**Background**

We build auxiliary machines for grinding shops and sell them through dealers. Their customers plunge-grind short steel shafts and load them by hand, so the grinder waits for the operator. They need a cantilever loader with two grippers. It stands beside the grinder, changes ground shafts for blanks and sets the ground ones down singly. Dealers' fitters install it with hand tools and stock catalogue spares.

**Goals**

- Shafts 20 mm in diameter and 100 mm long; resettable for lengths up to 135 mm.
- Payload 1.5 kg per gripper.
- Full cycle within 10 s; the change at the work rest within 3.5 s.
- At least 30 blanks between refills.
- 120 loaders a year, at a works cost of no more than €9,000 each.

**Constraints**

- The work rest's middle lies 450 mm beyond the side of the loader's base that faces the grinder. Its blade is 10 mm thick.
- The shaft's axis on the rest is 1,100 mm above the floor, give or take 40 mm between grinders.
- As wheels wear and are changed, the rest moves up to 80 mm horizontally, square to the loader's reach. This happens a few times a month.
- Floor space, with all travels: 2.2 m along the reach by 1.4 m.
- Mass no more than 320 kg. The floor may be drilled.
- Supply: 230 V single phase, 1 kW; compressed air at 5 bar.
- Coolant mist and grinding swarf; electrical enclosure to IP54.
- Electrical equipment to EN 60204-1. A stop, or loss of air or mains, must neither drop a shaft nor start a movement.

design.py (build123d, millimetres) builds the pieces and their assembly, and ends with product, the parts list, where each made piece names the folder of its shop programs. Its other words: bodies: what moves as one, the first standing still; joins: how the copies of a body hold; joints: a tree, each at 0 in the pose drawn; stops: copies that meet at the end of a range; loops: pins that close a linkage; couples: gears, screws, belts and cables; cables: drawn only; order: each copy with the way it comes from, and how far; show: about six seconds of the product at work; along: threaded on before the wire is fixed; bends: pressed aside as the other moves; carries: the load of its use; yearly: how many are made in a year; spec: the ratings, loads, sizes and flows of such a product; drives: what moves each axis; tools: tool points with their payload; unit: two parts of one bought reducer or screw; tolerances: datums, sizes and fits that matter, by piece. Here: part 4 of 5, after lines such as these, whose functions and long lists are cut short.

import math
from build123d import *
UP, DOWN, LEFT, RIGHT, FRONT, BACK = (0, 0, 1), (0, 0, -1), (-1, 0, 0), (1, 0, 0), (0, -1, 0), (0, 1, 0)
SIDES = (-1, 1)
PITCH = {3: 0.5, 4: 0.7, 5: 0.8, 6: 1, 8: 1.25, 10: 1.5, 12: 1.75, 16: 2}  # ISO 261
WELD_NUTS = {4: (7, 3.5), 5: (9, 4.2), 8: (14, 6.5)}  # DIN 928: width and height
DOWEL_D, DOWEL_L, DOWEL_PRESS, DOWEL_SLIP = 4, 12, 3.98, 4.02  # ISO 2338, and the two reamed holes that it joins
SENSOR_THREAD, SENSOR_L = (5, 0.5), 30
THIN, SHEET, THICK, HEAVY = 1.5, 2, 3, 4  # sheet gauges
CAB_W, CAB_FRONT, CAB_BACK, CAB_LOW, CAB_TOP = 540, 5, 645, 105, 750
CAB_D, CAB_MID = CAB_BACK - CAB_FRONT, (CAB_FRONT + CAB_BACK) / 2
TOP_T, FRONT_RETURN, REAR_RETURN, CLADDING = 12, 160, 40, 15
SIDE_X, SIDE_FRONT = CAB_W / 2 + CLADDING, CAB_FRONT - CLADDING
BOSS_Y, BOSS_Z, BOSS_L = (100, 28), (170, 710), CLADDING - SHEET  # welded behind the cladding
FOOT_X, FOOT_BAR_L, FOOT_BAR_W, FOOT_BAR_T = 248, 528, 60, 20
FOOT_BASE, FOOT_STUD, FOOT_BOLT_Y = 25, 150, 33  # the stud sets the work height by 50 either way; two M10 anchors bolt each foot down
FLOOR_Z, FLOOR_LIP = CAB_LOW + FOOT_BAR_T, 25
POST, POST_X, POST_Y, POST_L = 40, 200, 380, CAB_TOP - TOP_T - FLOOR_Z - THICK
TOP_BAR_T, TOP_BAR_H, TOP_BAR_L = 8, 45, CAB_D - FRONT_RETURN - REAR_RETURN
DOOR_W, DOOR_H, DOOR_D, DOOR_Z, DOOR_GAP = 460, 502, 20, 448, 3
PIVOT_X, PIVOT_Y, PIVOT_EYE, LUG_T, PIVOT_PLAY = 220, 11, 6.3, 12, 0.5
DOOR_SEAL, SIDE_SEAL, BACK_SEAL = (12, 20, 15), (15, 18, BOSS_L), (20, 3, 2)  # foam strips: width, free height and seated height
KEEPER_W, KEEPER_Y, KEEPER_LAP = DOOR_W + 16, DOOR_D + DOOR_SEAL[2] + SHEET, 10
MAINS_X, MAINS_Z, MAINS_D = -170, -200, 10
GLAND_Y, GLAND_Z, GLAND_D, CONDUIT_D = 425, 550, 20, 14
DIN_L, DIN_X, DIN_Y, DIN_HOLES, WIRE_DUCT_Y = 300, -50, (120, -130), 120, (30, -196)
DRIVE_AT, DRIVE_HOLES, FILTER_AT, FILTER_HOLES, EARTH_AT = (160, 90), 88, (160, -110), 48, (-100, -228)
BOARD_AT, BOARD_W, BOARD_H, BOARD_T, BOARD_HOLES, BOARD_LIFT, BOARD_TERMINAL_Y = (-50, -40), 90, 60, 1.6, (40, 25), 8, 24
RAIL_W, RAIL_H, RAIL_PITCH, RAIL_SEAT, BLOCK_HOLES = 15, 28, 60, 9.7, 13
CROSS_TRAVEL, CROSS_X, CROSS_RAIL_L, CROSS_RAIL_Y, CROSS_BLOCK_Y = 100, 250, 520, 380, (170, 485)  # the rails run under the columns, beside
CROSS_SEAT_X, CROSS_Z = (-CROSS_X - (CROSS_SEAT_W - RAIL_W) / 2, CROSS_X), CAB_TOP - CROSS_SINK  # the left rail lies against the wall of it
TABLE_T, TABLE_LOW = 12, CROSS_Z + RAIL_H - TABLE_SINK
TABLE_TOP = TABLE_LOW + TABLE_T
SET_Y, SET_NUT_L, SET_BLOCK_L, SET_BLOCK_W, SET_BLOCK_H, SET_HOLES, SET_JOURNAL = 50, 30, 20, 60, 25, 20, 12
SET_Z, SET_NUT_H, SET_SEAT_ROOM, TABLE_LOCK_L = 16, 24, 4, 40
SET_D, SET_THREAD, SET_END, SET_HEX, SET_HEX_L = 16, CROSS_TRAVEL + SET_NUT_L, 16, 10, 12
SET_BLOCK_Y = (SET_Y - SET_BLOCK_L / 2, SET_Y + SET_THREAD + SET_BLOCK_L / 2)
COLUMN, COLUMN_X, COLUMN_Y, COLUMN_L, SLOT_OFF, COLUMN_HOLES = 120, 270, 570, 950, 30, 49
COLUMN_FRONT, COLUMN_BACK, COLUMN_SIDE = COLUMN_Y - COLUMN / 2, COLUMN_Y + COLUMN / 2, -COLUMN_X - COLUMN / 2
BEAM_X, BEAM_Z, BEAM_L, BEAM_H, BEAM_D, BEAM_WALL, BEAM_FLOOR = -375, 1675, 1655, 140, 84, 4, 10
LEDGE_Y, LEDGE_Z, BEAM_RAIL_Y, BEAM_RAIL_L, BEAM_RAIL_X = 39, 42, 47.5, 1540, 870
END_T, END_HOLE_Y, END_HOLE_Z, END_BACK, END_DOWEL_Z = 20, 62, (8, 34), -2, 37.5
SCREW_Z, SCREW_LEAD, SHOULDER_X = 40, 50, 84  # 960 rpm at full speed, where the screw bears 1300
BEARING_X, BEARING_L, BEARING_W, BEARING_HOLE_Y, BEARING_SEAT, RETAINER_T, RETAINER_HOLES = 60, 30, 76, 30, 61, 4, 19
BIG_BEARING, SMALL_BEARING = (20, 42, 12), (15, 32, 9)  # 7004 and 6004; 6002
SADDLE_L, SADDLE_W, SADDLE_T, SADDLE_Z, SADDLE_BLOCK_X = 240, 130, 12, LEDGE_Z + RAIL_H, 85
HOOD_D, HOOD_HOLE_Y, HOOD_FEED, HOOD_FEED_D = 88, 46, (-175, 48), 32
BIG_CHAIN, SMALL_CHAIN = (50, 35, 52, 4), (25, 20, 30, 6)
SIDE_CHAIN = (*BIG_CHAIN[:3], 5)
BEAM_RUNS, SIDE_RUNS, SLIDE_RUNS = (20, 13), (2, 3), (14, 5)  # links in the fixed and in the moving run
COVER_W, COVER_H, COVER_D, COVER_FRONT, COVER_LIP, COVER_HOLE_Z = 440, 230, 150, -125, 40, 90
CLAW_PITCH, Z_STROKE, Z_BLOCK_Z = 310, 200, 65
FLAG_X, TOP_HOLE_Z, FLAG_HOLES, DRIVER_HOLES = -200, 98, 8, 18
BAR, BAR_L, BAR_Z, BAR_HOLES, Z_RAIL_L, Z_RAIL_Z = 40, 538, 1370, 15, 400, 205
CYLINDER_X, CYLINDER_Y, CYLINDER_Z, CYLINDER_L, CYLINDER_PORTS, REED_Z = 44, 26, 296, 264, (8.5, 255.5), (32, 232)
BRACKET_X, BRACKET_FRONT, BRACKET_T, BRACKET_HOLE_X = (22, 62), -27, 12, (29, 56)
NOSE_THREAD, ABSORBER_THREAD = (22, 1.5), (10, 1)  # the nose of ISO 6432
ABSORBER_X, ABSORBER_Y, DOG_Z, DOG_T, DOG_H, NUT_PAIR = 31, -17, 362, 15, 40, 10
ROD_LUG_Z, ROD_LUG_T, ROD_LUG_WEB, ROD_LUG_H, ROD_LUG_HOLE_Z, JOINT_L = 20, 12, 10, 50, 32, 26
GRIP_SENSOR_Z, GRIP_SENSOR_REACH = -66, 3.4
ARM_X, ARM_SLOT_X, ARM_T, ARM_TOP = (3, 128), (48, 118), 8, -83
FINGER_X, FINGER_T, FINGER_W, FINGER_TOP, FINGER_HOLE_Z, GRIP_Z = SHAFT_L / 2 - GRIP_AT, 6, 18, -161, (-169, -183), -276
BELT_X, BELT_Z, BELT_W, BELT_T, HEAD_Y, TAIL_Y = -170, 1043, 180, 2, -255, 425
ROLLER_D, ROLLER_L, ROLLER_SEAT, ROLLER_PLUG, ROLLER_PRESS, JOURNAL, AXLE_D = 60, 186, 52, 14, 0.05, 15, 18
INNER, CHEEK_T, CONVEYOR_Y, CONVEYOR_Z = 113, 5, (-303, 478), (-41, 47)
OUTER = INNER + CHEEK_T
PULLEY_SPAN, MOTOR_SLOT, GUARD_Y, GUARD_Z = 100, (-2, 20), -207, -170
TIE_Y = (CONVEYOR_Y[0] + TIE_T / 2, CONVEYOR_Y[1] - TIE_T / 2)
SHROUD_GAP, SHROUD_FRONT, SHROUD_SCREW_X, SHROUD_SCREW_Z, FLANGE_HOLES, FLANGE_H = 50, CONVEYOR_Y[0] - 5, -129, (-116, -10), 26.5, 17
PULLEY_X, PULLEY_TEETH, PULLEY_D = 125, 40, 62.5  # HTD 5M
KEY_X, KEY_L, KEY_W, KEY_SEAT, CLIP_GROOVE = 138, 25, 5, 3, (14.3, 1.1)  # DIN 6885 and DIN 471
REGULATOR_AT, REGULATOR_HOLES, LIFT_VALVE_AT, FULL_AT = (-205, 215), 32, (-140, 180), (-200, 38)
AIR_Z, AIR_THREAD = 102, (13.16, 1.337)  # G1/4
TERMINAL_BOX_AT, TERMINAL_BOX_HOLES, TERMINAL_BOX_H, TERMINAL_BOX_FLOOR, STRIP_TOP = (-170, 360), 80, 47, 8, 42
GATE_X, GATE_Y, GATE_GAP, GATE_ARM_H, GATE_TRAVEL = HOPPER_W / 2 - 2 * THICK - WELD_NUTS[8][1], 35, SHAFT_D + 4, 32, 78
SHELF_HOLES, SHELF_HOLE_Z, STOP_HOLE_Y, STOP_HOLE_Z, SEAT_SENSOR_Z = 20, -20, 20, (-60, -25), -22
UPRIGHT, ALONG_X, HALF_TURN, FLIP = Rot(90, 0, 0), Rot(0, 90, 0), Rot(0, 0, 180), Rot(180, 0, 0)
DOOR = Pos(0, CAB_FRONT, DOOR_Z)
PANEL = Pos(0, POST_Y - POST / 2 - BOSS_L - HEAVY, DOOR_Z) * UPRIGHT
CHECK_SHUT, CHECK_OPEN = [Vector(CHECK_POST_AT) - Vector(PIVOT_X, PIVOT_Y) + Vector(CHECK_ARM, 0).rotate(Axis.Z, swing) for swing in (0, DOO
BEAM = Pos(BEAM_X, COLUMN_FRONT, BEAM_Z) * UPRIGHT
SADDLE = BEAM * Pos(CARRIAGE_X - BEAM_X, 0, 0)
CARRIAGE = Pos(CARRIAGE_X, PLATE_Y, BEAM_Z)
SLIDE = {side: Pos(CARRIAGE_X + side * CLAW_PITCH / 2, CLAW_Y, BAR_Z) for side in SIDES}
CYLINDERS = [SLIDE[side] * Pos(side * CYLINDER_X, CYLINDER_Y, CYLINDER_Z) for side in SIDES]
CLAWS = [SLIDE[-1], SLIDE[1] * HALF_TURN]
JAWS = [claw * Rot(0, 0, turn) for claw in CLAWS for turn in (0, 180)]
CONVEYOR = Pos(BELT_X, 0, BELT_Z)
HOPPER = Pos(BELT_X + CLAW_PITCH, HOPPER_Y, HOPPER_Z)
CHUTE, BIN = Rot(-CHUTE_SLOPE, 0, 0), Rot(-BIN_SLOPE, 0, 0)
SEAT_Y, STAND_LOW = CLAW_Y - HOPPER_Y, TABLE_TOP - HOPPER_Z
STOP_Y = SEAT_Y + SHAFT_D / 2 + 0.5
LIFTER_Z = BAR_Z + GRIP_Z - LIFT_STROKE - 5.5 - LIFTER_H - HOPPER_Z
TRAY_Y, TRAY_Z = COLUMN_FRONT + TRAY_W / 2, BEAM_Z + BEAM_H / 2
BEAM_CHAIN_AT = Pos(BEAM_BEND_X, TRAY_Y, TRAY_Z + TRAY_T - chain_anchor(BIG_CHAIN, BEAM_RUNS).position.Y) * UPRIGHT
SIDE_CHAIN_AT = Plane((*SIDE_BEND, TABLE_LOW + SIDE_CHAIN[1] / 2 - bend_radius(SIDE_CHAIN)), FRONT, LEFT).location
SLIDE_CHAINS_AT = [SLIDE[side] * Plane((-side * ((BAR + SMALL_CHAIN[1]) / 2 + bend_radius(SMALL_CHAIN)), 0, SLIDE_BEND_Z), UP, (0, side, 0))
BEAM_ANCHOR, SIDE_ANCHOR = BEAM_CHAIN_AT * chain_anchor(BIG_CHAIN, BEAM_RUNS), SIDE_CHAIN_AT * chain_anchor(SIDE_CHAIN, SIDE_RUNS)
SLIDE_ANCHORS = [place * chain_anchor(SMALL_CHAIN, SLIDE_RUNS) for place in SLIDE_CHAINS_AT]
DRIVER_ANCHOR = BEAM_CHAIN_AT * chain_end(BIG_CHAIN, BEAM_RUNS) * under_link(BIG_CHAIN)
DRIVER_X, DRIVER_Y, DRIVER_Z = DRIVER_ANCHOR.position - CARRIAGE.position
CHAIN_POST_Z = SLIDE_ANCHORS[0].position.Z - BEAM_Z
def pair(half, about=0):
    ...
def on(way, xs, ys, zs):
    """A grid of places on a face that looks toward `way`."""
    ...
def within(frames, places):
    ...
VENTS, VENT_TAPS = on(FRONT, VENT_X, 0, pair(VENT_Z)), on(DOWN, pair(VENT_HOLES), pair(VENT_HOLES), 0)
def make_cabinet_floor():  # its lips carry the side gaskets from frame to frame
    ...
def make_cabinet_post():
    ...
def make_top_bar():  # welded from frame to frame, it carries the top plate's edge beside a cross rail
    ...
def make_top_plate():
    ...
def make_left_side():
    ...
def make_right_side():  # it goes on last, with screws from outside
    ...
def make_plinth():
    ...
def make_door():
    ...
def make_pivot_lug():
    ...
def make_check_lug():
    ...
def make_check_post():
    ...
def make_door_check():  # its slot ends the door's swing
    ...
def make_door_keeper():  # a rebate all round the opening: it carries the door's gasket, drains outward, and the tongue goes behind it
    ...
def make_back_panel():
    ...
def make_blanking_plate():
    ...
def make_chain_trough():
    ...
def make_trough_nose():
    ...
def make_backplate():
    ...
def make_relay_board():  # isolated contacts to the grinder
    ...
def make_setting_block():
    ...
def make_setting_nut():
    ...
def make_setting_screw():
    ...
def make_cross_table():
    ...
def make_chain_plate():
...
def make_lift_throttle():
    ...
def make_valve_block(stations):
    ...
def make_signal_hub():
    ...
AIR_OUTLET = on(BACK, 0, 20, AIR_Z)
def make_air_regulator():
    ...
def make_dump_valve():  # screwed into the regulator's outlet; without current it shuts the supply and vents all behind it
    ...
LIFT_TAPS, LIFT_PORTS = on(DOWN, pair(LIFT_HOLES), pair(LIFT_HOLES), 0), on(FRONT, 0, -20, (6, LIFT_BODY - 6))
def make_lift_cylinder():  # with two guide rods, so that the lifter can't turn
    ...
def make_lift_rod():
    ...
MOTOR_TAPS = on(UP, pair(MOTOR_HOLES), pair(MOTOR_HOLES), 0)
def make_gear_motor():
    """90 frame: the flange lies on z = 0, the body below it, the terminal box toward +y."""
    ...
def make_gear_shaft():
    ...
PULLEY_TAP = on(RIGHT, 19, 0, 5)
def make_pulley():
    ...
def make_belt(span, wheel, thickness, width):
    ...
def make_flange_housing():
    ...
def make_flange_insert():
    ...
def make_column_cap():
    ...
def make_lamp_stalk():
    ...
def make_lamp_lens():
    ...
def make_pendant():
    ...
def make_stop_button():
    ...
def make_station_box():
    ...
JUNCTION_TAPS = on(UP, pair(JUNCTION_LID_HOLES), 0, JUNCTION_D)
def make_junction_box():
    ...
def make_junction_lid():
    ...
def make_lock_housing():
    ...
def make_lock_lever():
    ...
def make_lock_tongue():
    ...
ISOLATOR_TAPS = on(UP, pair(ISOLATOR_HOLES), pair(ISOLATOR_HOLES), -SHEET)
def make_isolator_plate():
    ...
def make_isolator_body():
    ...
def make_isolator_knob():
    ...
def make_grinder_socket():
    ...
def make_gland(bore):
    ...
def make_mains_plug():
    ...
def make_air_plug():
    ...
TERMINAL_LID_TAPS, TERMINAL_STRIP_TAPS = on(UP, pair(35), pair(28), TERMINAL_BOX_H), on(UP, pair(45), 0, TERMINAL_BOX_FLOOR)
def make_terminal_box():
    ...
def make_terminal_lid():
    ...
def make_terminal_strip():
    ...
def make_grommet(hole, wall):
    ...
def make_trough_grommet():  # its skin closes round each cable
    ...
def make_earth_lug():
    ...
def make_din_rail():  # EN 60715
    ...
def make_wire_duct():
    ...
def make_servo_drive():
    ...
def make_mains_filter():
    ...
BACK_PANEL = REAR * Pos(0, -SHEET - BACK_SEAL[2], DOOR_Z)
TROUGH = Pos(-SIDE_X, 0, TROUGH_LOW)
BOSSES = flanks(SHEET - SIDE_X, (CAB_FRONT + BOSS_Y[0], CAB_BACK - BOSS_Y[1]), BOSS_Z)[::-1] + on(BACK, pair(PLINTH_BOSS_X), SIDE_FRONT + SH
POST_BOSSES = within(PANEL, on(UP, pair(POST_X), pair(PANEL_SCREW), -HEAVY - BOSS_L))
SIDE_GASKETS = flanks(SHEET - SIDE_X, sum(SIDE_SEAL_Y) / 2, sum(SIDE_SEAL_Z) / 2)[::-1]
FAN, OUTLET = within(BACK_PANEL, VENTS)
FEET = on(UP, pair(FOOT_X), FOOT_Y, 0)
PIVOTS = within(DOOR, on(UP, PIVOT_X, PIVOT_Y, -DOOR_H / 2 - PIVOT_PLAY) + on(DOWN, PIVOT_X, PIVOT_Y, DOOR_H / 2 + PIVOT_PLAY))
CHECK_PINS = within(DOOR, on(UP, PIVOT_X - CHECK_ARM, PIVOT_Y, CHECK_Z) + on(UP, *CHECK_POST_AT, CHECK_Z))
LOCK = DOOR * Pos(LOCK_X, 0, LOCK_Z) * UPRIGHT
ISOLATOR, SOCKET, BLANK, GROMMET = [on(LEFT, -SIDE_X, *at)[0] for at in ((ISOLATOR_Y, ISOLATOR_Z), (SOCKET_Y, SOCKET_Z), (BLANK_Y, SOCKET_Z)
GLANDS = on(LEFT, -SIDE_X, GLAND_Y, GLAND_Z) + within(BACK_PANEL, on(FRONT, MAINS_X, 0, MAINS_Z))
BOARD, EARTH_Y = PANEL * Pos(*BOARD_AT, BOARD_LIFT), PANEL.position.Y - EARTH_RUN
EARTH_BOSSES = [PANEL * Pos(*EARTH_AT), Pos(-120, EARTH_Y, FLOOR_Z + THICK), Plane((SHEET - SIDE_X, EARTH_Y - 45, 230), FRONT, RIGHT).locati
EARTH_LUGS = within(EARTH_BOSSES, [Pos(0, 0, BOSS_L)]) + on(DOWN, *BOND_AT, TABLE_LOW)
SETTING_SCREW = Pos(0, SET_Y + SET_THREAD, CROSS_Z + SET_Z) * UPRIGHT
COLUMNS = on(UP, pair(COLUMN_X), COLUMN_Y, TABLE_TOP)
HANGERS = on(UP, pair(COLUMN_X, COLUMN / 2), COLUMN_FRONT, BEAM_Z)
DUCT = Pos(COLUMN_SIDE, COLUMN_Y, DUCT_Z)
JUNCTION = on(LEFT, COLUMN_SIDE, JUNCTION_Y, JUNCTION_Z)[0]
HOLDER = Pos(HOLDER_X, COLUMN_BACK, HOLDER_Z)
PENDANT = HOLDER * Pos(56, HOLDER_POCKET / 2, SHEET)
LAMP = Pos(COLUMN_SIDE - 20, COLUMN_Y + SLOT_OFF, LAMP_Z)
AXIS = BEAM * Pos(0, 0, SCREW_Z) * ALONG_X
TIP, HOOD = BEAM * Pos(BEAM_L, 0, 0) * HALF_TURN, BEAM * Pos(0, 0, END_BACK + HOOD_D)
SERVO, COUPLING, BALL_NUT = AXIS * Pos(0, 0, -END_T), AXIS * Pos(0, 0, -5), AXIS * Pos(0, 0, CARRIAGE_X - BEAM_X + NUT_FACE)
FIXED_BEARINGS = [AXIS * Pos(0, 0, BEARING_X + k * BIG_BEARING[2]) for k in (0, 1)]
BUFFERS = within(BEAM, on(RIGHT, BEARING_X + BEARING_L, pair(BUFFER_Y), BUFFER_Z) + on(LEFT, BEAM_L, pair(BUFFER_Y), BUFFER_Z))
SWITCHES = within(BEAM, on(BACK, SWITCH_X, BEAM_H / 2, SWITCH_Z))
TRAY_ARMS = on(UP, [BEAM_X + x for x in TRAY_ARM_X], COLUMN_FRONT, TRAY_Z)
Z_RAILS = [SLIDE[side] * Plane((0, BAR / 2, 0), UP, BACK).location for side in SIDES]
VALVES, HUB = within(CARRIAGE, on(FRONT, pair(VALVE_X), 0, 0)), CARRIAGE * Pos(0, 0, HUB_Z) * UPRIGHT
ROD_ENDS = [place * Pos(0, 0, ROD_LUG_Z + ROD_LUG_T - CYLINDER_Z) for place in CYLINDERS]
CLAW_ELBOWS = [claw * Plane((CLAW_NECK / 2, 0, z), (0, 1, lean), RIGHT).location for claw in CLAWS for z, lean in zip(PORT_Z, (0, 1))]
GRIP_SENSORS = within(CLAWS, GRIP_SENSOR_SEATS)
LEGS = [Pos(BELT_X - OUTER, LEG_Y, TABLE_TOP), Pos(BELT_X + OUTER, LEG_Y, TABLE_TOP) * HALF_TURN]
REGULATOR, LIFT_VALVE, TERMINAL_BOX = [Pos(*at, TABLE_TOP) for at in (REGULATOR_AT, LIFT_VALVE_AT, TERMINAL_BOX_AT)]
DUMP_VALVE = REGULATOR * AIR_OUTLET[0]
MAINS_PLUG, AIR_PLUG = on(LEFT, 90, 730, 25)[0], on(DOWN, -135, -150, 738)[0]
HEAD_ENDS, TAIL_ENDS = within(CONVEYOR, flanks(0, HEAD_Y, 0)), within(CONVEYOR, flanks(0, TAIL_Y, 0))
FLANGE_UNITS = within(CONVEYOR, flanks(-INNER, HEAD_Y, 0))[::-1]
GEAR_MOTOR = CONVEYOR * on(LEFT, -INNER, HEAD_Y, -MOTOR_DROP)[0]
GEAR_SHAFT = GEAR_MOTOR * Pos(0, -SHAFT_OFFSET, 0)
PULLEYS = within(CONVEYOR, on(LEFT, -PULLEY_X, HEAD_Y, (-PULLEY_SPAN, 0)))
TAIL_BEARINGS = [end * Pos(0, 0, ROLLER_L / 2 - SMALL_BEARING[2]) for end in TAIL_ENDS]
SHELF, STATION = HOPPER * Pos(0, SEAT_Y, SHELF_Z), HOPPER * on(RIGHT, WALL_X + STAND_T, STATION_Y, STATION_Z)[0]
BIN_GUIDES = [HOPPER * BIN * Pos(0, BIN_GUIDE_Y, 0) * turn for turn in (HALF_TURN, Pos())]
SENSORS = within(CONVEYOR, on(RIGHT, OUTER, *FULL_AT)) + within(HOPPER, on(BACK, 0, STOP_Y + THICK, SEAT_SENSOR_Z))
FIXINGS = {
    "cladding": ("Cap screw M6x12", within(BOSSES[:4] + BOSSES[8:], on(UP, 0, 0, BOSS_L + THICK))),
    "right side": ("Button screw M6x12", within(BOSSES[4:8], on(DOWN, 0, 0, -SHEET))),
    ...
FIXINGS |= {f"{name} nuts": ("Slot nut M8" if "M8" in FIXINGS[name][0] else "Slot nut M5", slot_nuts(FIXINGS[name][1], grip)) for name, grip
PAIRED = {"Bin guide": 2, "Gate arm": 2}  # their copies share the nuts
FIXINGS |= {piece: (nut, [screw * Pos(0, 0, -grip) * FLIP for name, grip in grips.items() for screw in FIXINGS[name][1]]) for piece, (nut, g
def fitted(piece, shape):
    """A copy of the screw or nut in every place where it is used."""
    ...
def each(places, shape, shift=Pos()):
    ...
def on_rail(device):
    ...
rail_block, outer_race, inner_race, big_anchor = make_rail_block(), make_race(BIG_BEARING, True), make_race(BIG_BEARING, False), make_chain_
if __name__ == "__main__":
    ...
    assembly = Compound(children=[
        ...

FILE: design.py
        Pos(0, CAB_MID, FLOOR_Z) * make_cabinet_floor(),  # Cabinet floor-1
        *each(on(UP, pair(POST_X), POST_Y, FLOOR_Z + THICK), make_cabinet_post()),  # Cabinet post
        *each(on(UP, pair((CAB_W - TOP_BAR_T) / 2), CAB_FRONT + FRONT_RETURN, CAB_TOP - TOP_T), make_top_bar()),  # Top bar
        Pos(0, 0, CAB_TOP) * make_top_plate(),  # Top plate-1
        *each(within(DOOR, on(UP, PIVOT_X, PIVOT_Y, pair((DOOR_H + LUG_T) / 2 + PIVOT_PLAY))), make_pivot_lug()),  # Pivot lug
        DOOR * make_door_keeper(),  # Door keeper-1
        DOOR * Pos(0, KEEPER_Y - SHEET, 0) * UPRIGHT * make_door_gasket(),  # Door gasket-1
        *each(FEET, make_levelling_foot()),  # Levelling foot
        *each(FEET, make_nut(16, 24, 14.8), Pos(0, 0, CAB_LOW - 14.8)),  # Foot nut
        Pos(-SIDE_X, 0, 0) * make_left_side(),  # Left side-1
        Pos(SIDE_X, 0, 0) * make_right_side(),  # Right side-1
        *each(SIDE_GASKETS, make_side_gasket()),  # Side gasket
        Pos(0, CAB_FRONT, CAB_LOW) * make_plinth(),  # Plinth-1
        *each(BOSSES + POST_BOSSES, make_ring(6, 14, BOSS_L)),  # Weld boss
        *each(EARTH_BOSSES, make_ring(6, 12, BOSS_L)),  # Earth boss
        DOOR * make_door(),  # Door-1
        *each(PIVOTS + CHECK_PINS, make_pivot_screw()),  # Pivot screw
        CHECK_PINS[0] * make_check_lug(),  # Check lug-1
        CHECK_PINS[1] * make_check_post(),  # Check post-1
        Plane(CHECK_PINS[0].position, CHECK_SHUT, UP).location * make_door_check(),  # Door check-1
        *each(CHECK_PINS, make_ring(6.2, 12, 6), Pos(0, 0, THICK + 0.5)),  # Check sleeve
        LOCK * make_lock_housing(),  # Lock housing-1
        LOCK * make_lock_lever(),  # Lock lever-1
        LOCK * make_lock_tongue(),  # Lock tongue-1
        *each([LOCK * Pos(0, 0, SHEET - THIN), *GLANDS], make_nut(GLAND_D, 26, 5), Pos(0, 0, -SHEET - 5)),  # Panel nut
        GLANDS[0] * make_gland(CONDUIT_D),  # Conduit gland-1
        GLANDS[1] * make_gland(MAINS_D),  # Mains gland-1
        MAINS_PLUG * make_mains_plug(),  # Mains plug-1
        BACK_PANEL * make_back_panel(),  # Back panel-1
        BACK_PANEL * Pos(0, SHEET + BACK_SEAL[1], 0) * UPRIGHT * make_back_gasket(),  # Back gasket-1
        FAN * make_filter_fan(),  # Filter fan-1
        OUTLET * make_vent(20),  # Outlet filter-1
        FAN * make_filter_mat(),  # Inlet mat-1
        OUTLET * make_filter_mat(),  # Outlet mat-1
        ISOLATOR * make_isolator_plate(),  # Isolator plate-1
        ISOLATOR * make_isolator_body(),  # Isolator body-1
        ISOLATOR * make_isolator_knob(),  # Isolator knob-1
        SOCKET * make_grinder_socket(),  # Grinder socket-1
        BLANK * make_blanking_plate(),  # Blanking plate-1
        TROUGH * make_chain_trough(),  # Chain trough-1
        TROUGH * make_trough_nose(),  # Trough nose-1
        GROMMET * make_trough_grommet(),  # Trough grommet-1
        PANEL * make_backplate(),  # Backplate-1
        *each(within(PANEL, on(UP, DIN_X, DIN_Y, 0)), make_din_rail()),  # Device rail
        *each(within(PANEL, on(UP, DIN_X, WIRE_DUCT_Y, 0)), make_wire_duct()),  # Wire duct
        on_rail("Breaker"),  # Breaker-1
        on_rail("Contactor"),  # Contactor-1
        on_rail("Power supply"),  # Power supply-1
        on_rail("PLC"),  # PLC-1
        on_rail("Terminal row"),  # Terminal row-1
        on_rail("Safety relay"),  # Safety relay-1
        on_rail("Motor relay"),  # Motor relay-1
        PANEL * Pos(*DRIVE_AT) * make_servo_drive(),  # Servo drive-1
        PANEL * Pos(*FILTER_AT) * make_mains_filter(),  # Mains filter-1
        *each(EARTH_LUGS, make_earth_lug()),  # Earth lug
        BOARD * make_relay_board(),  # Relay board-1
        *each(within(BOARD, on(UP, *map(pair, BOARD_HOLES), -BOARD_LIFT)), make_standoff(3, 5.5, BOARD_LIFT, 5)),  # Board standoff
        *each(on(UP, pair(CROSS_X), CROSS_RAIL_Y, CROSS_Z), make_rail(CROSS_RAIL_L), Rot(0, 0, 90)),  # Cross rail
        *each(on(UP, pair(CROSS_X), CROSS_BLOCK_Y, CROSS_Z), rail_block, Rot(0, 0, 90)),  # Cross block
        *each(on(UP, 0, SET_BLOCK_Y, CROSS_Z), make_setting_block()),  # Setting block
        SETTING_SCREW * make_setting_screw(),  # Setting screw-1
        Pos(0, SET_Y + SET_NUT_L / 2, CROSS_Z + RAIL_H) * make_setting_nut(),  # Setting nut-1
        Pos(0, 0, TABLE_TOP) * make_cross_table(),  # Cross table-1
        Pos(0, 0, TABLE_LOW) * make_chain_plate(),  # Chain plate-1
        SIDE_CHAIN_AT * make_drag_chain(SIDE_CHAIN, SIDE_RUNS, -1),  # Side chain-1
        SIDE_ANCHOR * big_anchor,  # Side chain anchor-1
        *each(COLUMNS, make_column()),  # Column
        *each(COLUMNS, make_column_cap(), Pos(0, 0, COLUMN_L)),  # Column cap
        *each(COLUMNS, make_column_angle(), Pos(0, -COLUMN / 2, 0)),  # Column angle
        *each(HANGERS, make_beam_bracket()),  # Beam bracket
        DUCT * make_duct_base(),  # Duct base-1
        DUCT * make_duct_lid(),  # Duct lid-1
        JUNCTION * make_junction_box(),  # Junction box-1
        JUNCTION * make_junction_lid(),  # Junction lid-1
        JUNCTION * on(LEFT, -46.5, 0, 20)[0] * make_grommet(22, THICK),  # Junction grommet-1
        HOLDER * make_pendant_holder(),  # Pendant holder-1
        PENDANT * make_pendant(),  # Pendant-1
        PENDANT * on(BACK, 0, 17.5, 203)[0] * make_stop_button(),  # Stop button-1
        LAMP * make_lamp_stalk(),  # Lamp stalk-1
        LAMP * make_lamp_lens(),  # Lamp lens-1
        BEAM * make_beam(),  # Beam-1
        *each(within(BEAM, on(UP, BEAM_RAIL_X, pair(BEAM_RAIL_Y), LEDGE_Z)), make_rail(BEAM_RAIL_L)),  # Beam rail
        *each(within(SADDLE, on(UP, pair(SADDLE_BLOCK_X), pair(BEAM_RAIL_Y), LEDGE_Z)), rail_block),  # Beam block
        BEAM * make_motor_plate(),  # Motor plate-1
        TIP * make_tip_plate(),  # Tip plate-1
        BEAM * Pos(BEARING_X, 0, 0) * make_bearing_block(),  # Bearing block-1
        AXIS * Pos(0, 0, BEARING_X - RETAINER_T) * make_bearing_retainer(),  # Bearing retainer-1
        *each(FIXED_BEARINGS, outer_race),  # Fixed bearing outer
        *each(FIXED_BEARINGS, inner_race),  # Fixed bearing inner
        AXIS * Pos(0, 0, BEAM_L) * outer_race,  # Tip bearing outer-1
        AXIS * Pos(0, 0, BEAM_L) * inner_race,  # Tip bearing inner-1
        AXIS * Pos(0, 0, BEAM_L + BIG_BEARING[2] + 0.05) * make_circlip(BIG_BEARING[0]),  # Tip circlip-1
        AXIS * Pos(0, 0, BEARING_X) * FLIP * make_bearing_nut(),  # Bearing nut-1
        AXIS * Pos(0, 0, SHOULDER_X) * make_ball_screw(),  # Ball screw-1
        BALL_NUT * make_ball_nut(),  # Ball nut-1
        COUPLING * make_coupling(),  # Coupling-1
        SERVO * make_servo(),  # Servo-1
        SERVO * make_servo_shaft(),  # Servo shaft-1
        *each(BUFFERS, make_buffer()),  # Buffer
        SADDLE * make_nut_housing(),  # Nut housing-1
        SADDLE * Pos(0, 0, SADDLE_Z) * make_saddle(),  # Saddle-1
        BEAM * Pos(0, 0, BEAM_D) * make_cover_strip(),  # Cover strip-1
        HOOD * make_motor_hood(),  # Motor hood-1
        HOOD * make_hood_lid(),  # Hood lid-1
        BEAM * Pos(0, 0, END_BACK) * make_hood_back(),  # Hood back-1
        BEAM * on(DOWN, *HOOD_FEED, END_BACK - SHEET / 2)[0] * make_grommet(HOOD_FEED_D, SHEET),  # Hood grommet-1
        *each(SWITCHES, make_limit_switch()),  # Limit switch
        *each(TRAY_ARMS, make_tray_arm()),  # Tray arm
        Pos(BEAM_X, TRAY_Y, TRAY_Z) * make_chain_tray(),  # Chain tray-1
        BEAM_CHAIN_AT * make_drag_chain(BIG_CHAIN, BEAM_RUNS, -1),  # Beam chain-1
        *each([BEAM_ANCHOR, DRIVER_ANCHOR], big_anchor),  # Beam chain anchor
        CARRIAGE * make_carriage_plate(),  # Carriage plate-1
        CARRIAGE * Pos(0, COVER_FRONT, 0) * make_carriage_cover(),  # Carriage cover-1
        CARRIAGE * Pos(DRIVER_X, 0, 0) * make_chain_driver(),  # Chain driver-1
        CARRIAGE * Pos(FLAG_X, 0, 0) * make_switch_flag(),  # Switch flag-1
        CARRIAGE * Pos(0, 0, CHAIN_POST_Z) * make_chain_post(),  # Chain post-1
        *each(VALVES, make_valve_block(2)),  # Valve block
        HUB * make_signal_hub(),  # Signal hub-1
        *each([SLIDE[side] * Pos(0, 0, CYLINDER_Z - BRACKET_T / 2) * Rot(0, 90 - 90 * side, 0) for side in SIDES], make_cylinder_bracket()),  # Cylinder bracket
        *each(CYLINDERS, make_slide_cylinder()),  # Slide cylinder
        *each(CYLINDERS, make_slide_rod()),  # Slide rod
        *each(within(CYLINDERS, on(DOWN, 0, 0, -BRACKET_T)), make_nut(NOSE_THREAD[0], 27, 8)),  # Nose nut
        *each(within(CYLINDERS, on(UP, 0, 0, REED_Z)), make_reed_switch()),  # Reed switch
        *each(within(CYLINDERS, [CYLINDER_TAPS[0], CYLINDER_TAPS[1] * HALF_TURN]), make_air_elbow(9.73, 12, 14)),  # Throttle elbow
        *each([SLIDE[side] * Pos(side * ABSORBER_X, ABSORBER_Y, CYLINDER_Z) for side in SIDES], make_shock_absorber()),  # Shock absorber
        *each(SLIDE.values(), make_slide_bar()),  # Slide bar
        *each(Z_RAILS, make_rail(Z_RAIL_L), Pos(Z_RAIL_Z, 0, 0)),  # Slide rail
        *each(within(Z_RAILS, on(UP, pair(Z_BLOCK_Z, BEAM_Z - BAR_Z), 0, 0)), rail_block),  # Slide block
        SLIDE[-1] * Pos(0, 0, ROD_LUG_Z) * make_left_rod_lug(),  # Left rod lug-1
        SLIDE[1] * Pos(0, 0, ROD_LUG_Z) * make_right_rod_lug(),  # Right rod lug-1
        *each(ROD_ENDS, make_floating_joint()),  # Floating joint
        *each(ROD_ENDS, make_nut(10, 16, 5), Pos(0, 0, JOINT_L)),  # Rod nut
        *each(within(ROD_ENDS, on(DOWN, 0, 0, -ROD_LUG_T)), make_lock_nut()),  # Lock nut
        *each([SLIDE[side] * Pos(0, 0, DOG_Z) * Rot(0, 90 - 90 * side, 0) for side in SIDES], make_stop_dog()),  # Stop dog
        *each(SLIDE_CHAINS_AT, make_drag_chain(SMALL_CHAIN, SLIDE_RUNS, 1)),  # Slide chain
        *each(SLIDE_ANCHORS, make_chain_anchor(SMALL_CHAIN)),  # Slide chain anchor
        *each(CLAWS, make_claw_cap()),  # Claw cap
        *each(CLAWS, make_claw_body()),  # Claw body
        *each(CLAWS, make_claw_piston()),  # Claw piston
        *each(CLAW_ELBOWS, make_air_elbow(5, 9, 9)),  # Air elbow
        *each(GRIP_SENSORS, make_barrel_sensor(GRIP_SENSOR_REACH)),  # Grip sensor
        *each(JAWS, make_jaw_carrier()),  # Jaw carrier
        *each(JAWS, make_jaw_bar(), Pos(0, 0, ARM_TOP)),  # Jaw bar
        *each(JAWS, make_finger_stem()),  # Finger stem
        *each(JAWS, make_finger(), Pos(FINGER_X, 0, 0)),  # Finger
        *each(LEGS, make_pedestal_leg()),  # Pedestal leg
        REGULATOR * make_air_regulator(),  # Air regulator-1
        DUMP_VALVE * make_dump_valve(),  # Dump valve-1
        LIFT_VALVE * make_valve_block(1),  # Lift valve-1
        TERMINAL_BOX * make_terminal_box(),  # Terminal box-1
        TERMINAL_BOX * make_terminal_strip(),  # Terminal strip-1
        TERMINAL_BOX * Pos(0, 0, TERMINAL_BOX_H) * make_terminal_lid(),  # Terminal lid-1

        AIR_PLUG * make_air_plug(),  # Air plug-1
        CONVEYOR * Pos(-OUTER, 0, 0) * make_drive_cheek(),  # Drive cheek-1
        CONVEYOR * Pos(INNER, 0, 0) * make_plain_cheek(),  # Plain cheek-1
        CONVEYOR * make_belt_bed(),  # Belt bed-1
        CONVEYOR * Pos(-OUTER, GUARD_Y, 0) * make_belt_baffle(),  # Belt baffle-1
        *each(within(CONVEYOR, on(UP, 0, TIE_Y, 0)), make_conveyor_tie()),  # Conveyor tie
        *each([HEAD_ENDS[0], TAIL_ENDS[0]], make_roller_tube()),  # Roller tube
        HEAD_ENDS[0] * make_drive_stub(),  # Drive stub-1
        HEAD_ENDS[1] * make_plain_stub(),  # Plain stub-1
        HEAD_ENDS[0] * Pos(0, 0, KEY_X) * make_key(),  # Key-1
        *each(FLANGE_UNITS, make_flange_housing()),  # Flange housing
        *each(FLANGE_UNITS, make_flange_insert()),  # Flange insert
        *each(TAIL_ENDS, make_tail_hub()),  # Tail hub
        *each(TAIL_BEARINGS, make_race(SMALL_BEARING, True)),  # Tail bearing outer
        *each(TAIL_BEARINGS, make_race(SMALL_BEARING, False)),  # Tail bearing inner
        *each(TAIL_ENDS, make_circlip(JOURNAL), Pos(0, 0, ROLLER_L / 2 + 0.05)),  # Circlip
        CONVEYOR * Pos(0, TAIL_Y, 0) * ALONG_X * make_tail_axle(),  # Tail axle-1
        CONVEYOR * Pos(0, (HEAD_Y + TAIL_Y) / 2, 0) * make_belt(TAIL_Y - HEAD_Y, ROLLER_D, BELT_T, BELT_W),  # Conveyor belt-1
        GEAR_MOTOR * make_gear_motor(),  # Gear motor-1
        GEAR_SHAFT * make_gear_shaft(),  # Gear motor shaft-1
        *each(PULLEYS, make_pulley()),  # Pulley
        CONVEYOR * Pos(-PULLEY_X - 24.5, HEAD_Y, -PULLEY_SPAN / 2) * UPRIGHT * make_belt(PULLEY_SPAN, PULLEY_D, 1.7, 25),  # Toothed belt-1
        *fitted("Shroud standoff", make_standoff(5, 8, SHROUD_GAP, 12)),  # Shroud standoff
        CONVEYOR * Pos(-OUTER - SHROUD_GAP - THIN, 0, 0) * make_conveyor_shroud(),  # Conveyor shroud-1
        CONVEYOR * Pos(0, SHROUD_FRONT + THIN, 0) * make_shroud_strip(),  # Shroud strip-1
        CONVEYOR * Pos(0, CONVEYOR_Y[0], 0) * make_head_cover(),  # Head cover-1
        CONVEYOR * Pos(0, CONVEYOR_Y[1], 0) * make_tail_cover(),  # Tail cover-1
        *each(SENSORS, make_barrel_sensor(THICK)),  # Work sensor
        HOPPER * make_left_stand(),  # Left stand-1
        HOPPER * make_right_stand(),  # Right stand-1
        HOPPER * CHUTE * make_hopper_chute(),  # Hopper chute-1
        HOPPER * BIN * make_hopper_bin(),  # Hopper bin-1
        HOPPER * CHUTE * make_left_guide(),  # Left guide-1
        HOPPER * CHUTE * make_right_guide(),  # Right guide-1
        *each(BIN_GUIDES, make_bin_guide()),  # Bin guide
        *each(within(HOPPER, clamp_places(WALL_X)), make_clamp_collar()),  # Clamp collar
        *each(within(HOPPER * BIN, on(UP, (-GATE_X - THICK, GATE_X), 0, 0)), make_gate_arm()),  # Gate arm
        HOPPER * make_gate_bridge(),  # Gate bridge-1
        HOPPER * BIN * make_layer_gate(),  # Layer gate-1
        STATION * make_station_box(),  # Station box-1
        STATION * Pos(0, 0, 53) * make_stop_button(),  # Station button-1
        HOPPER * Pos(0, STOP_Y, 0) * make_blank_stop(),  # Blank stop-1
        SHELF * make_lifter_shelf(),  # Lifter shelf-1
        SHELF * make_lift_cylinder(),  # Lift cylinder-1
        SHELF * make_lift_rod(),  # Lift rod-1
        *each(within(SHELF, LIFT_PORTS), make_lift_throttle(), Rot(0, 0, 90)),  # Lift throttle
        HOPPER * Pos(0, SEAT_Y, LIFTER_Z) * make_lifter_block(),  # Lifter block-1
        *fitted("Clamp knob", make_clamp_knob()),  # Clamp knob
        *fitted("Dowel", make_dowel()),  # Dowel
        *fitted("Slot nut M5", make_slot_nut(5)),  # Slot nut M5
        *fitted("Slot nut M8", make_slot_nut(8)),  # Slot nut M8
        *fitted("Weld nut M4", make_weld_nut(4)),  # Weld nut M4
        *fitted("Weld nut M5", make_weld_nut(5)),  # Weld nut M5
        *fitted("Weld nut M8", make_weld_nut(8)),  # Weld nut M8
        *fitted("Stainless weld nut", make_weld_nut(5)),  # Stainless weld nut
        *fitted("Button screw M4x6", make_button_screw(4, 6)),  # Button screw M4x6
        *fitted("Button screw M4x8", make_button_screw(4, 8)),  # Button screw M4x8
        *fitted("Button screw M4x10", make_button_screw(4, 10)),  # Button screw M4x10
        *fitted("Button screw M5x8", make_button_screw(5, 8)),  # Button screw M5x8
        *fitted("Button screw M5x10", make_button_screw(5, 10)),  # Button screw M5x10
        *fitted("Button screw M5x12", make_button_screw(5, 12)),  # Button screw M5x12
        *fitted("Button screw M6x12", make_button_screw(6, 12)),  # Button screw M6x12
        *fitted("Cap screw M3x6", make_cap_screw(3, 6)),  # Cap screw M3x6
        *fitted("Cap screw M3x10", make_cap_screw(3, 10)),  # Cap screw M3x10
        *fitted("Cap screw M4x12", make_cap_screw(4, 12)),  # Cap screw M4x12
        *fitted("Cap screw M4x16", make_cap_screw(4, 16)),  # Cap screw M4x16
        *fitted("Cap screw M4x20", make_cap_screw(4, 20)),  # Cap screw M4x20
        *fitted("Cap screw M5x12", make_cap_screw(5, 12)),  # Cap screw M5x12
        *fitted("Cap screw M5x16", make_cap_screw(5, 16)),  # Cap screw M5x16
        *fitted("Cap screw M5x20", make_cap_screw(5, 20)),  # Cap screw M5x20
        *fitted("Cap screw M5x25", make_cap_screw(5, 25)),  # Cap screw M5x25
        *fitted("Cap screw M6x12", make_cap_screw(6, 12)),  # Cap screw M6x12
        *fitted("Cap screw M6x16", make_cap_screw(6, 16)),  # Cap screw M6x16
        *fitted("Cap screw M6x20", make_cap_screw(6, 20)),  # Cap screw M6x20
        *fitted("Cap screw M6x25", make_cap_screw(6, 25)),  # Cap screw M6x25
        *fitted("Cap screw M6x60", make_cap_screw(6, 60)),  # Cap screw M6x60
        *fitted("Cap screw M8x16", make_cap_screw(8, 16)),  # Cap screw M8x16
        *fitted("Cap screw M12x35", make_cap_screw(12, 35)),  # Cap screw M12x35
        *fitted("Set screw M5x10", make_set_screw(5, 10)),  # Set screw M5x10
        *fitted("Set screw M8x10", make_set_screw(8, 10)),  # Set screw M8x10
        *fitted("Set screw M8x40", make_set_screw(8, TABLE_LOCK_L)),  # Set screw M8x40
        *fitted("Sunk screw M4x8", make_sunk_screw(4, 8)),  # Sunk screw M4x8
        *fitted("Sunk screw M4x10", make_sunk_screw(4, 10)),  # Sunk screw M4x10
        *fitted("Sunk screw M4x16", make_sunk_screw(4, 16)),  # Sunk screw M4x16
    ])


# ---------------------------------------------------------------- Parts list

S235, DC01, C45, ALLOY, PROFILE, BRONZE = "mild steel S235", "steel DC01", "steel C45", "aluminium 6061-T6", "aluminium 6063-T6", "phosphor bronze"
BLACK, GREY, RED, ZINC, SILVER, BLACKENED = "#232428 paint", "#a3aaa6 paint", "#c9383f paint", "zinc steel", "aluminium", "blackened steel"
MADE = {
    (S235, BLACK): ["Front frame", "Rear frame", "Foot bar", "Cabinet floor", "Cabinet post", "Top bar", "Top plate", "Pivot lug", "Door keeper", "Cross table", "Chain plate", "Column angle", "Chain driver",
                    "Check lug", "Check post", "Pedestal leg", "Left stand", "Right stand", "Hopper chute", "Hopper bin", "Gate bridge", "Blank stop", "Lifter shelf"],
    (DC01, BLACK): ["Door", "Back panel", "Motor hood", "Hood back", "Hood lid"],
    (DC01, GREY): ["Left side", "Right side", "Plinth", "Blanking plate", "Chain trough", "Trough nose", "Duct base", "Duct lid", "Pendant holder", "Conveyor shroud", "Belt baffle",
                   "Head cover", "Tail cover"],
    (S235, GREY): ["Drive cheek", "Plain cheek", "Shroud strip"],
    (DC01, RED): ["Carriage cover"],
    (S235, ZINC): ["Backplate", "Door check", "Bearing retainer", "Tray arm", "Switch flag", "Conveyor tie", "Roller tube", "Drive stub", "Plain stub", "Tail hub",
                   "Beam bracket", "Layer gate", "Gate arm"],
    ("stainless steel 304", "stainless steel"): ["Belt bed", "Left guide", "Right guide", "Bin guide"],
    ("stainless steel 303", "stainless steel"): ["Clamp collar"],
    (C45, BLACKENED): ["Setting screw", "Tail axle", "Stop dog", "Jaw bar", "Finger", "Lifter block"],
    (BRONZE, "bronze"): ["Setting block", "Setting nut"],
    (PROFILE, SILVER): ["Column", "Beam", "Chain tray", "Slide bar"],
    (ALLOY, SILVER): ["Motor plate", "Tip plate", "Bearing block", "Nut housing", "Saddle", "Cover strip", "Carriage plate", "Chain post", "Cylinder bracket", "Left rod lug", "Right rod lug",
                      "Claw cap"],
    (ALLOY, "black anodised aluminium"): ["Finger stem"],
    ("FR4", "green plastic"): ["Relay board"],
}


def inside(places, d, depth, pitch=None):
    return [{"male": False, "d": d, "pitch": pitch or PITCH[d], "from": place.position, "to": (place * Pos(0, 0, -depth)).position} for place in places]


def axial(male, d, start, end, pitch=None):
    return [{"male": male, "d": d, "pitch": pitch or PITCH[d], "from": [0, 0, start], "to": [0, 0, end]}]


def unit(name, **parts):
    """A bought unit: for each of its parts the material, finish, grams and threads."""
    return {part.replace("_", " "): {"bought": name, **dict(zip(("material", "finish", "grams", "threads"), facts))} for part, facts in parts.items()}


def guide(name, length):
    return unit(f"profile rail 15, {length} long, with two standard carriages, 11.4 kN", **{
        f"{name} rail": ("bearing steel", "ground steel", round(1.45 * length)), f"{name} block": ("bearing steel", "ground steel", 180, inside(BLOCK_TAPS, 4, 6))})


STANDARDS = {"Cap": "ISO4762", "Button": "ISO7380", "Sunk": "ISO10642", "Set": "ISO4026"}
PIECES = {
    **{name: {"folder": name.lower().replace(" ", "_"), "material": material, "finish": finish} for (material, finish), names in MADE.items() for name in names},
    **{name: {"bought": f"{STANDARDS[name.split()[0]]} {name.split()[-1]}"} for name, _ in FIXINGS.values() if "screw" in name},
    "Foot nut": {"bought": "ISO4032 M16"}, "Lock nut": {"bought": "ISO7040 M8"}, "Rod nut": {"bought": "ISO4035 M10x1.25"}, "Dowel": {"bought": f"ISO2338 {DOWEL_D}x{DOWEL_L}"},
    **unit("deep groove ball bearing 6004 2RS", Tip_bearing_outer=("bearing steel", "steel", 46), Tip_bearing_inner=("bearing steel", "steel", 23)),
    **unit("deep groove ball bearing 6002 2RS C3", Tail_bearing_outer=("bearing steel", "steel", 21), Tail_bearing_inner=("bearing steel", "steel", 10)),
    **unit("angular contact ball bearing 7004, sealed, paired", Fixed_bearing_outer=("bearing steel", "steel", 45), Fixed_bearing_inner=("bearing steel", "steel", 23)),
    **unit("T-slot nut with spring ball, slot 8, M5", Slot_nut_M5=("steel", ZINC, 10, axial(False, 5, 1.2, -6.4))),
    **unit("T-slot nut with spring ball, slot 8, M8", Slot_nut_M8=("steel", ZINC, 8, axial(False, 8, 1.2, -6.4))),
    **unit("knurled thumb screw M8 x 20", Clamp_knob=("steel", BLACKENED, 46, axial(True, 8, 0, -20))),
    **unit("steel levelling foot M16 x 150, base 92 with two anchor holes, 1000 kg", Levelling_foot=("steel", "chrome", 750, axial(True, 16, 38, FOOT_BASE + FOOT_STUD))),
    **{name: {"bought": f"self-adhesive CR foam strip {width} x {height}", "material": "foam", "finish": "black rubber", "grams": grams}
       for name, (width, height, _), grams in (("Door gasket", DOOR_SEAL, 60), ("Side gasket", SIDE_SEAL, 50), ("Back gasket", BACK_SEAL, 16))},
    **unit("filter fan 24 V 5 W, 55 m3/h, IP54, cut-out 125", Filter_fan=("ABS", "dark grey plastic", 480, inside(VENT_TAPS, 4, 10)), Inlet_mat=("felt", "white felt", 5)),
    **unit("outlet filter IP54, cut-out 125", Outlet_filter=("ABS", "dark grey plastic", 190, inside(VENT_TAPS, 4, 10)), Outlet_mat=("felt", "white felt", 5)),
    **unit("tapped weld stud M6, 14 x 13", Weld_boss=("mild steel", GREY, 13, axial(False, 6, BOSS_L, 0))),
    **unit("tapped earthing weld stud M6, 12 x 13, its face left bare", Earth_boss=("mild steel", "steel", 9, axial(False, 6, BOSS_L, 0))),
    **{f"Weld nut M{d}": {"bought": f"square weld nut DIN 928 M{d}", "material": "mild steel", "finish": "steel", "grams": grams, "threads": axial(False, d, 0, WELD_NUTS[d][1])}
       for d, grams in ((4, 1), (5, 2), (8, 8))},
    **unit("square weld nut DIN 928 M5, A2", Stainless_weld_nut=("stainless steel 304", "stainless steel", 2, axial(False, 5, 0, WELD_NUTS[5][1]))),
    **unit("shoulder screw 6 x 10, M5, ISO 7379, 12.9", Pivot_screw=("steel", "steel", 6, axial(True, 5, 0, -9.5))),
    **unit("spacer sleeve 6.2 x 12 x 6", Check_sleeve=("PA6", "white plastic", 0.6)),
    **unit("cylinder nose nut M22 x 1.5", Nose_nut=("steel", ZINC, 16, axial(False, NOSE_THREAD[0], 0, 8, NOSE_THREAD[1]))),
    **unit("cabinet lever lock with key, long housing and flat tongue", Lock_housing=("zinc", "chrome", 150, axial(True, GLAND_D, 0, -DOOR_D, 1.5)), Lock_lever=("zinc", "chrome", 120), Lock_tongue=("steel", ZINC, 55)),
    **unit("lock nut M20 x 1.5", Panel_nut=("brass", ZINC, 11, axial(False, GLAND_D, 0, 5, 1.5))),
    **unit("conduit gland M20 x 1.5", Conduit_gland=("PA6", "black plastic", 12, axial(True, GLAND_D, 0, -10, 1.5))),
    **unit("cable gland M20 x 1.5", Mains_gland=("PA6", "black plastic", 15, axial(True, GLAND_D, 0, -10, 1.5))),
    **unit("mains plug IEC 60309, 230 V 16 A, with earth", Mains_plug=("PA6", "blue plastic", 130)),
    **unit("air quick coupling plug for hose 10", Air_plug=("steel", "chrome", 22)),
    **unit("die-cast terminal box 140 x 70 x 50 with glands", Terminal_box=("aluminium", BLACK, 370, inside(TERMINAL_LID_TAPS, 4, 10) + inside(TERMINAL_STRIP_TAPS, 4, TERMINAL_BOX_FLOOR)),
           Terminal_lid=("aluminium", BLACK, 100)),
    **unit("three-tier screw terminal strip, 30 poles, 400 V 10 A", Terminal_strip=("PA6", "grey plastic", 160)),
    **unit("membrane grommet for four cables, hole 40, wall 4, IP54", Trough_grommet=("rubber", "black rubber", 8)),
    **unit("rubber grommet 16 x 22 x 3", Junction_grommet=("rubber", "black rubber", 2)),
    **unit("rubber grommet 26 x 32 x 2", Hood_grommet=("rubber", "black rubber", 3)),
    **unit("mains isolator switch 400 V 32 A, plate 64 x 64", Isolator_plate=("ABS", "#d9b520 plastic", 30), Isolator_body=("PA6", "black plastic", 170, inside(ISOLATOR_TAPS, 4, 10)),
           Isolator_knob=("PA6", "#9c1826 plastic", 25)),
    **unit("panel socket, 16 poles, 250 V 10 A", Grinder_socket=("PA6", "black plastic", 80)),
    **unit("DIN rail 35 x 7.5, 300 long", Device_rail=("steel", ZINC, 105)),
    **unit("slotted wiring duct 30 x 40", Wire_duct=("PVC", "grey plastic", 55)),
    **unit("circuit breaker 230 V C10, 2 poles", Breaker=("PA6", "white plastic", 220)),
    **unit("contactor 18 A, coil 24 V 3 W", Contactor=("PA6", "dark grey plastic", 480)),
    **unit("rail power supply 230 V to 24 V 60 W", Power_supply=("PC", "blue plastic", 330)),
    **unit("PLC 24 V 8 W, 24 inputs, 24 transistor outputs, pulse output", PLC=("PC", "dark grey plastic", 550)),
    **unit("row of 24 rail terminals 2.5 mm2, with earth terminals", Terminal_row=("PA6", "grey plastic", 220)),
    **unit("two-channel safety relay 24 V 2 W, with instant contacts and contacts delayed 0.5 s", Safety_relay=("PA6", "yellow plastic", 180)),
    **unit("motor switching module 230 V 3 A, coil 24 V, with fuse and run capacitor", Motor_relay=("PA6", "black plastic", 260)),
    **unit("servo drive 230 V 750 W, 5.1 A, peak 15 A, with safe torque off and dynamic brake", Servo_drive=("aluminium", "dark grey plastic", 1400)),
    **unit("earth ring terminal M6, 4 mm2", Earth_lug=("copper", ZINC, 2)),
    **unit("mains filter 250 V 10 A", Mains_filter=("steel", ZINC, 250)),
    **unit("hexagon standoff M3 x 8, male and female", Board_standoff=("brass", "brass", 2, axial(True, 3, 0, -5) + axial(False, 3, BOARD_LIFT, BOARD_LIFT - 6))),
    **unit("hexagon standoff M5 x 50, male and female", Shroud_standoff=("steel", ZINC, 21, axial(True, 5, 0, -12) + axial(False, 5, SHROUD_GAP, SHROUD_GAP - 10))),
    **guide("Cross", CROSS_RAIL_L), **guide("Beam", BEAM_RAIL_L), **guide("Slide", Z_RAIL_L),
    **unit("drag chain 25 x 38, R80, 10 links", Side_chain=("PA6", "black plastic", 380), Side_chain_anchor=("PA6", "black plastic", 15)),
    **unit("drag chain 25 x 38, R65, 37 links", Beam_chain=("PA6", "dark grey plastic", 1300), Beam_chain_anchor=("PA6", "black plastic", 15)),
    **unit("drag chain 15 x 20, R48, 25 links", Slide_chain=("PA6", "black plastic", 160), Slide_chain_anchor=("PA6", "black plastic", 7)),
    **unit("end cap for profile 120 x 120", Column_cap=("PA6", "black plastic", 70)),
    **unit("junction box 96 x 62 x 58 with terminal strip", Junction_box=("ABS", GREY, 120, inside(JUNCTION_TAPS, 4, 10)), Junction_lid=("ABS", GREY, 20)),
    **unit("teach pendant 24 V 4 W with emergency stop", Pendant=("ABS", "dark grey plastic", 600), Stop_button=("ABS", "red plastic", 15)),
    **unit("emergency stop station 68 x 68, two channels, IP65", Station_box=("PC", "yellow plastic", 170), Station_button=("ABS", "red plastic", 15)),
    **unit("LED signal tower 24 V 3 W on a stalk", Lamp_stalk=("aluminium", SILVER, 200), Lamp_lens=("PC", "white plastic", 35)),
    **unit("ball screw and nut 25 x 50, thread 1571 long, 8.5 kN", Ball_screw=("bearing steel", "bright steel", 5800, axial(True, 20, -38, -22, 1)), Ball_nut=("bearing steel", "grey steel", 658)),
    **unit("self-locking bearing nut M20 x 1", Bearing_nut=("steel", BLACKENED, 40, axial(False, 20, 0, 12, 1))),
    **unit("bellows coupling 40 x 50, bores 19 and 17, 17 N m", Coupling=("aluminium", SILVER, 120, inside(COUPLING_TAPS, 5, 10.5))),
    **unit("AC servo motor 230 V 750 W, 80 frame, 2.39 N m, 17-bit encoder, shaft with flat", Servo=("aluminium", SILVER, 2690), Servo_shaft=("steel", "steel", 210)),
    **unit("urethane buffer 16 x 24, M5", Buffer=("rubber", "black rubber", 8, axial(True, 5, 0, -8))),
    **unit("flat inductive proximity sensor 24 V, range 5", Limit_switch=("PBT", "black plastic", 15)),
    **unit("photoelectric sensor M5 x 0.5, 24 V, diffuse, range 120", Work_sensor=("stainless steel", "chrome", 5, axial(True, 5, 0, -THICK, 0.5))),
    **unit("inductive sensor M5 x 0.5, 24 V, range 1.5", Grip_sensor=("stainless steel", "chrome", 5, axial(True, 5, 0, -GRIP_SENSOR_REACH, 0.5))),
    **unit("valve block 24 V 2 W: a 5/3 valve that vents in its middle, with a pilot check valve and its hand release on each port, and a bistable 5/2 valve", Valve_block=("aluminium", SILVER, 480)),
    **unit("5/3 solenoid valve 24 V 2 W that vents in its middle, on a sub-base with a pilot check valve and its hand release on each port", Lift_valve=("aluminium", SILVER, 280)),
    **unit("sensor and valve distribution box 24 V", Signal_hub=("PBT", "black plastic", 110)),
    **unit("air filter regulator G1/4 with lockable vent valve, pressure switch and foot bracket",
           Air_regulator=("aluminium", "dark grey paint", 520, inside(AIR_OUTLET, AIR_THREAD[0], 11, AIR_THREAD[1]))),
    **unit("3/2 dump and soft-start solenoid valve G1/4, 24 V 2 W, with silencer", Dump_valve=("aluminium", "dark grey paint", 280, axial(True, AIR_THREAD[0], 0, -9, AIR_THREAD[1]))),
    **unit("sealed parallel wedge gripper IP67, bore 25, stroke 10 a jaw, hardened and ground guides, closing spring",
           Claw_body=("aluminium", SILVER, 620, inside(CLAW_TAPS, 4, 12) + inside(CLAW_PORTS, 5, 6) + inside(GRIP_SENSOR_SEATS, SENSOR_THREAD[0], 3, SENSOR_THREAD[1])),
           Claw_piston=("steel", "ground steel", 100), Jaw_carrier=("steel", "ground steel", 130, inside(JAW_TAPS, 4, 10))),
    **unit("air cylinder ISO 6432, 25 x 200, magnetic piston, adjustable cushions, flat rear cap", Slide_cylinder=("stainless steel", "stainless steel", 261, axial(True, 22, 0, -22, 1.5) + inside(CYLINDER_TAPS, 9.73, 6, 0.907)),
           Slide_rod=("stainless steel", "chrome", 199, axial(True, 10, -28 - Z_STROKE, -50 - Z_STROKE, 1.25))),
    **unit("floating joint M10 x 1.25 to M8", Floating_joint=("steel", "grey steel", 65, axial(True, 8, 0, -22) + axial(False, 10, JOINT_L, JOINT_L - 14, 1.25))),
    **unit("shock absorber M10 x 1 with stop collar", Shock_absorber=("steel", BLACKENED, 35, axial(True, 10, 0, -20, 1))),
    **unit("magnetic cylinder sensor 24 V with snap clip", Reed_switch=("PA6", "black plastic", 10)),
    **unit("push-in throttle elbow G1/8, tube 6", Throttle_elbow=("brass", "dark grey plastic", 18, axial(True, 9.73, 0, -4, 0.907))),
    **unit("push-in elbow M5, tube 4", Air_elbow=("brass", "black plastic", 5, axial(True, 5, 0, -4))),
    **unit("push-in throttle elbow M5, tube 4", Lift_throttle=("brass", "dark grey plastic", 7, axial(True, 5, 0, -4))),
    **unit("guided compact air cylinder 25 x 50, with yoke and two sensors", Lift_cylinder=("aluminium", SILVER, 270, inside(LIFT_TAPS, 5, 11) + inside(LIFT_PORTS, 5, 5)),
           Lift_rod=("stainless steel", "stainless steel", 130)),
    **unit("induction gear motor 230 V 90 W, 30:1, 90 frame, with thermal protector", Gear_motor=("aluminium", "#3f5068 paint", 4600, inside(MOTOR_TAPS, 6, 14)), Gear_motor_shaft=("steel", "steel", 100)),
    **unit("timing pulley HTD 5M, 40 teeth, 25 mm belt, bore 15, keyway", Pulley=("aluminium", SILVER, 240, inside(PULLEY_TAP, 5, 9))),
    **unit("timing belt HTD 5M, 25 wide, 400 long", Toothed_belt=("rubber", "black rubber", 40)),
    **unit("endless oil-proof conveyor belt 180 x 2, 1550 long", Conveyor_belt=("rubber NBR", "#17503f rubber", 680)),
    **unit("oval flange bearing unit KFL002, bore 15, with grub screws", Flange_housing=("zinc", ZINC, 75), Flange_insert=("bearing steel", "steel", 25)),
    **unit("parallel key DIN 6885 5 x 5 x 25", Key=("steel", "steel", 5)),
    **unit("shaft circlip DIN 471 15 x 1, groove 14.3 x 1.1", Circlip=("spring steel", BLACKENED, 1)),
    **unit("shaft circlip DIN 471 20 x 1.2, groove 19 x 1.3", Tip_circlip=("spring steel", BLACKENED, 1.3)),
}
PIECES["Foot bar"]["threads"] = inside(on(UP, pair(FOOT_X), 0, FOOT_BAR_T), 16, FOOT_BAR_T)
for piece, seats, wall in (("Plain cheek", on(LEFT, 0, *FULL_AT), CHEEK_T), ("Blank stop", on(FRONT, 0, 0, SEAT_SENSOR_Z), THICK)):
    PIECES[piece]["threads"] = inside(seats, SENSOR_THREAD[0], wall, SENSOR_THREAD[1])
PIECES["Setting screw"]["threads"] = axial(True, SET_D, 0, SET_THREAD)
PIECES["Setting nut"]["threads"] = inside(on(FRONT, 0, -SET_NUT_L / 2, SET_Z - RAIL_H), SET_D, SET_NUT_L)


# ---------------------------------------------------------------- Order of assembly

BODIES = {"cabinet": []}
ARMS = ("unload", "load")


def copies(piece, *numbers):
    return [f"{piece}-{number}" for number in numbers or [1]]


def way_in(way, travel):
    """A direction and a travel, or a list of moves from the place outward."""
    return {"path": way} if isinstance(way, list) else {"from": way, "travel": travel}


def put(body, names, way=UP, travel=60):
    """One step; it also notes the body that these copies move with."""
    names = copies(names) if isinstance(names, str) else names
    BODIES.setdefault(body, []).extend(names)
    return [{"put": names, **way_in(way, travel)}]


def reach_in(body, copy, place, travel):
    """A small part comes through the cabinet's open right side, before or behind the posts, and goes home along the z of its place."""
    clear = (place * Pos(0, 0, travel)).position
    y, z = FRONT_RETURN + 40 if clear.Y < POST_Y else COLUMN_FRONT, DOOR_Z + DIN_Y[1]
    corners = [place.position, clear, *map(Vector, [(0, clear.Y, clear.Z), (0, y, z), (CAB_W, y, z)])]
    return put(body, [copy], [b - a for a, b in zip(corners, corners[1:])])


def together(*steps):
    """The parts of one bought unit, which come in one step."""
    return [{**steps[0][0], "put": [name for step in steps for name in step[0]["put"]]}]


def group(name, way, travel, *steps):
    return [{"group": name, "steps": sum(steps, [])}, {"put": [f"@{name}"], **way_in(way, travel)}]


def fixing(name, share=0, of=1):
    """The names and places of a set of screws, or of one of its equal shares."""
    piece, places = FIXINGS[name]
    first = sum(len(others) for kind, others in list(FIXINGS.values())[:list(FIXINGS).index(name)] if kind == piece) + 1
    count = len(places) // of
    return [(f"{piece}-{first + k}", places[k]) for k in range(share * count, (share + 1) * count)]


def screw(body, name, share=0, of=1, travel=None):
    """A step for each direction that the screws of a set come from."""
    ways = {}
    for copy, place in fixing(name, share, of):
        ways.setdefault(tuple(round(v, 4) for v in place.z_axis.direction), []).append(copy)
    length = FIXINGS[name][0].partition("x")[2]
    return [step for way, names in ways.items() for step in put(body, names, way, travel or int(length or 25) + 8)]


def nutted(body, piece, way=UP, travel=60, n=1):
    """A sheet gets its weld nuts, and goes in with them."""
    return group(f"{piece.lower()} {n} with nuts", way, travel, put(body, copies(piece, n)), screw(body, piece, n - 1, PAIRED.get(piece, 1)))


def earthed(body, n):
    return put(body, copies("Earth lug", n), EARTH_LUGS[n - 1].z_axis.direction, 20) + screw(body, "earth", n - 1, len(EARTH_LUGS))


def slide_in(body, name, share=0, of=1):
    """Slot nuts go in at the profile's upper end."""
    return put(body, [copy for copy, _ in fixing(f"{name} nuts", share, of)], UP, COLUMN_L)


def claw_steps(k):
    slide, piston, n = f"{ARMS[k]} slide", f"{ARMS[k]} piston", k + 1
    jaws = [(f"{ARMS[k]} jaw {j + 1}", 2 * k + j) for j in (0, 1)]
    return group(
        f"{ARMS[k]} claw", DOWN, 40,
        together(put(slide, copies("Claw body", n)), put(piston, copies("Claw piston", n)), *[put(jaw, copies("Jaw carrier", j + 1)) for jaw, j in jaws]),
        put(slide, copies("Air elbow", 2 * n - 1, 2 * n) + copies("Grip sensor", 2 * n - 1, 2 * n), CLAWS[k].x_axis.direction),
        *[put(jaw, copies("Jaw bar", j + 1), DOWN) + screw(jaw, "jaw bars", j, 4) + group(
            f"finger {j + 1}", DOWN, 40, put(jaw, copies("Finger stem", j + 1)), put(jaw, copies("Finger", j + 1), DOWN), screw(jaw, "fingers", j, 4)) + screw(jaw, "stems", j, 4) for jaw, j in jaws],
    ) + screw(slide, "claws", k, 2)


def slide_steps(k):
    slide, n, outboard = f"{ARMS[k]} slide", k + 1, (LEFT, RIGHT)[k]
    return sum([
        together(put("carriage", copies("Slide cylinder", n), UP, 300), put(slide, copies("Slide rod", n))),
        put("carriage", copies("Nose nut", n), DOWN, 260), put(slide, copies("Rod nut", n), DOWN), put(slide, copies("Floating joint", n), DOWN),
        put("carriage", copies("Reed switch", 2 * n - 1, 2 * n), FRONT), put("carriage", copies("Throttle elbow", 2 * n - 1, 2 * n), FRONT), put("carriage", copies("Shock absorber", n)),
        group(slide, FRONT, 120,
              put(slide, copies("Slide bar", n)), put(slide, copies("Slide rail", n), BACK), screw(slide, "slide rails", k, 2),
              put("carriage", copies("Slide block", 2 * n - 1, 2 * n), UP, Z_RAIL_L),
              put(slide, copies("Claw cap", n), DOWN), screw(slide, "claw caps", k, 2), claw_steps(k),
              *[slide_in(slide, name, k, 2) for name in ("rod lugs", "dogs", "slide chains")],
              put(slide, copies("Stop dog", n), outboard), screw(slide, "dogs", k, 2)),
        screw("carriage", "slide blocks", k, 2),
        put(slide, ("Left rod lug", "Right rod lug")[k], FRONT), screw(slide, "rod lugs", k, 2),
        put(slide, copies("Lock nut", n), DOWN, 20),
        put(slide, copies("Slide chain", n), UP, 420), put(slide, [copy for copy, _ in fixing("slide chains", k, 2)], [Vector(outboard) * -40, (0, -120, 0)]),
    ], [])
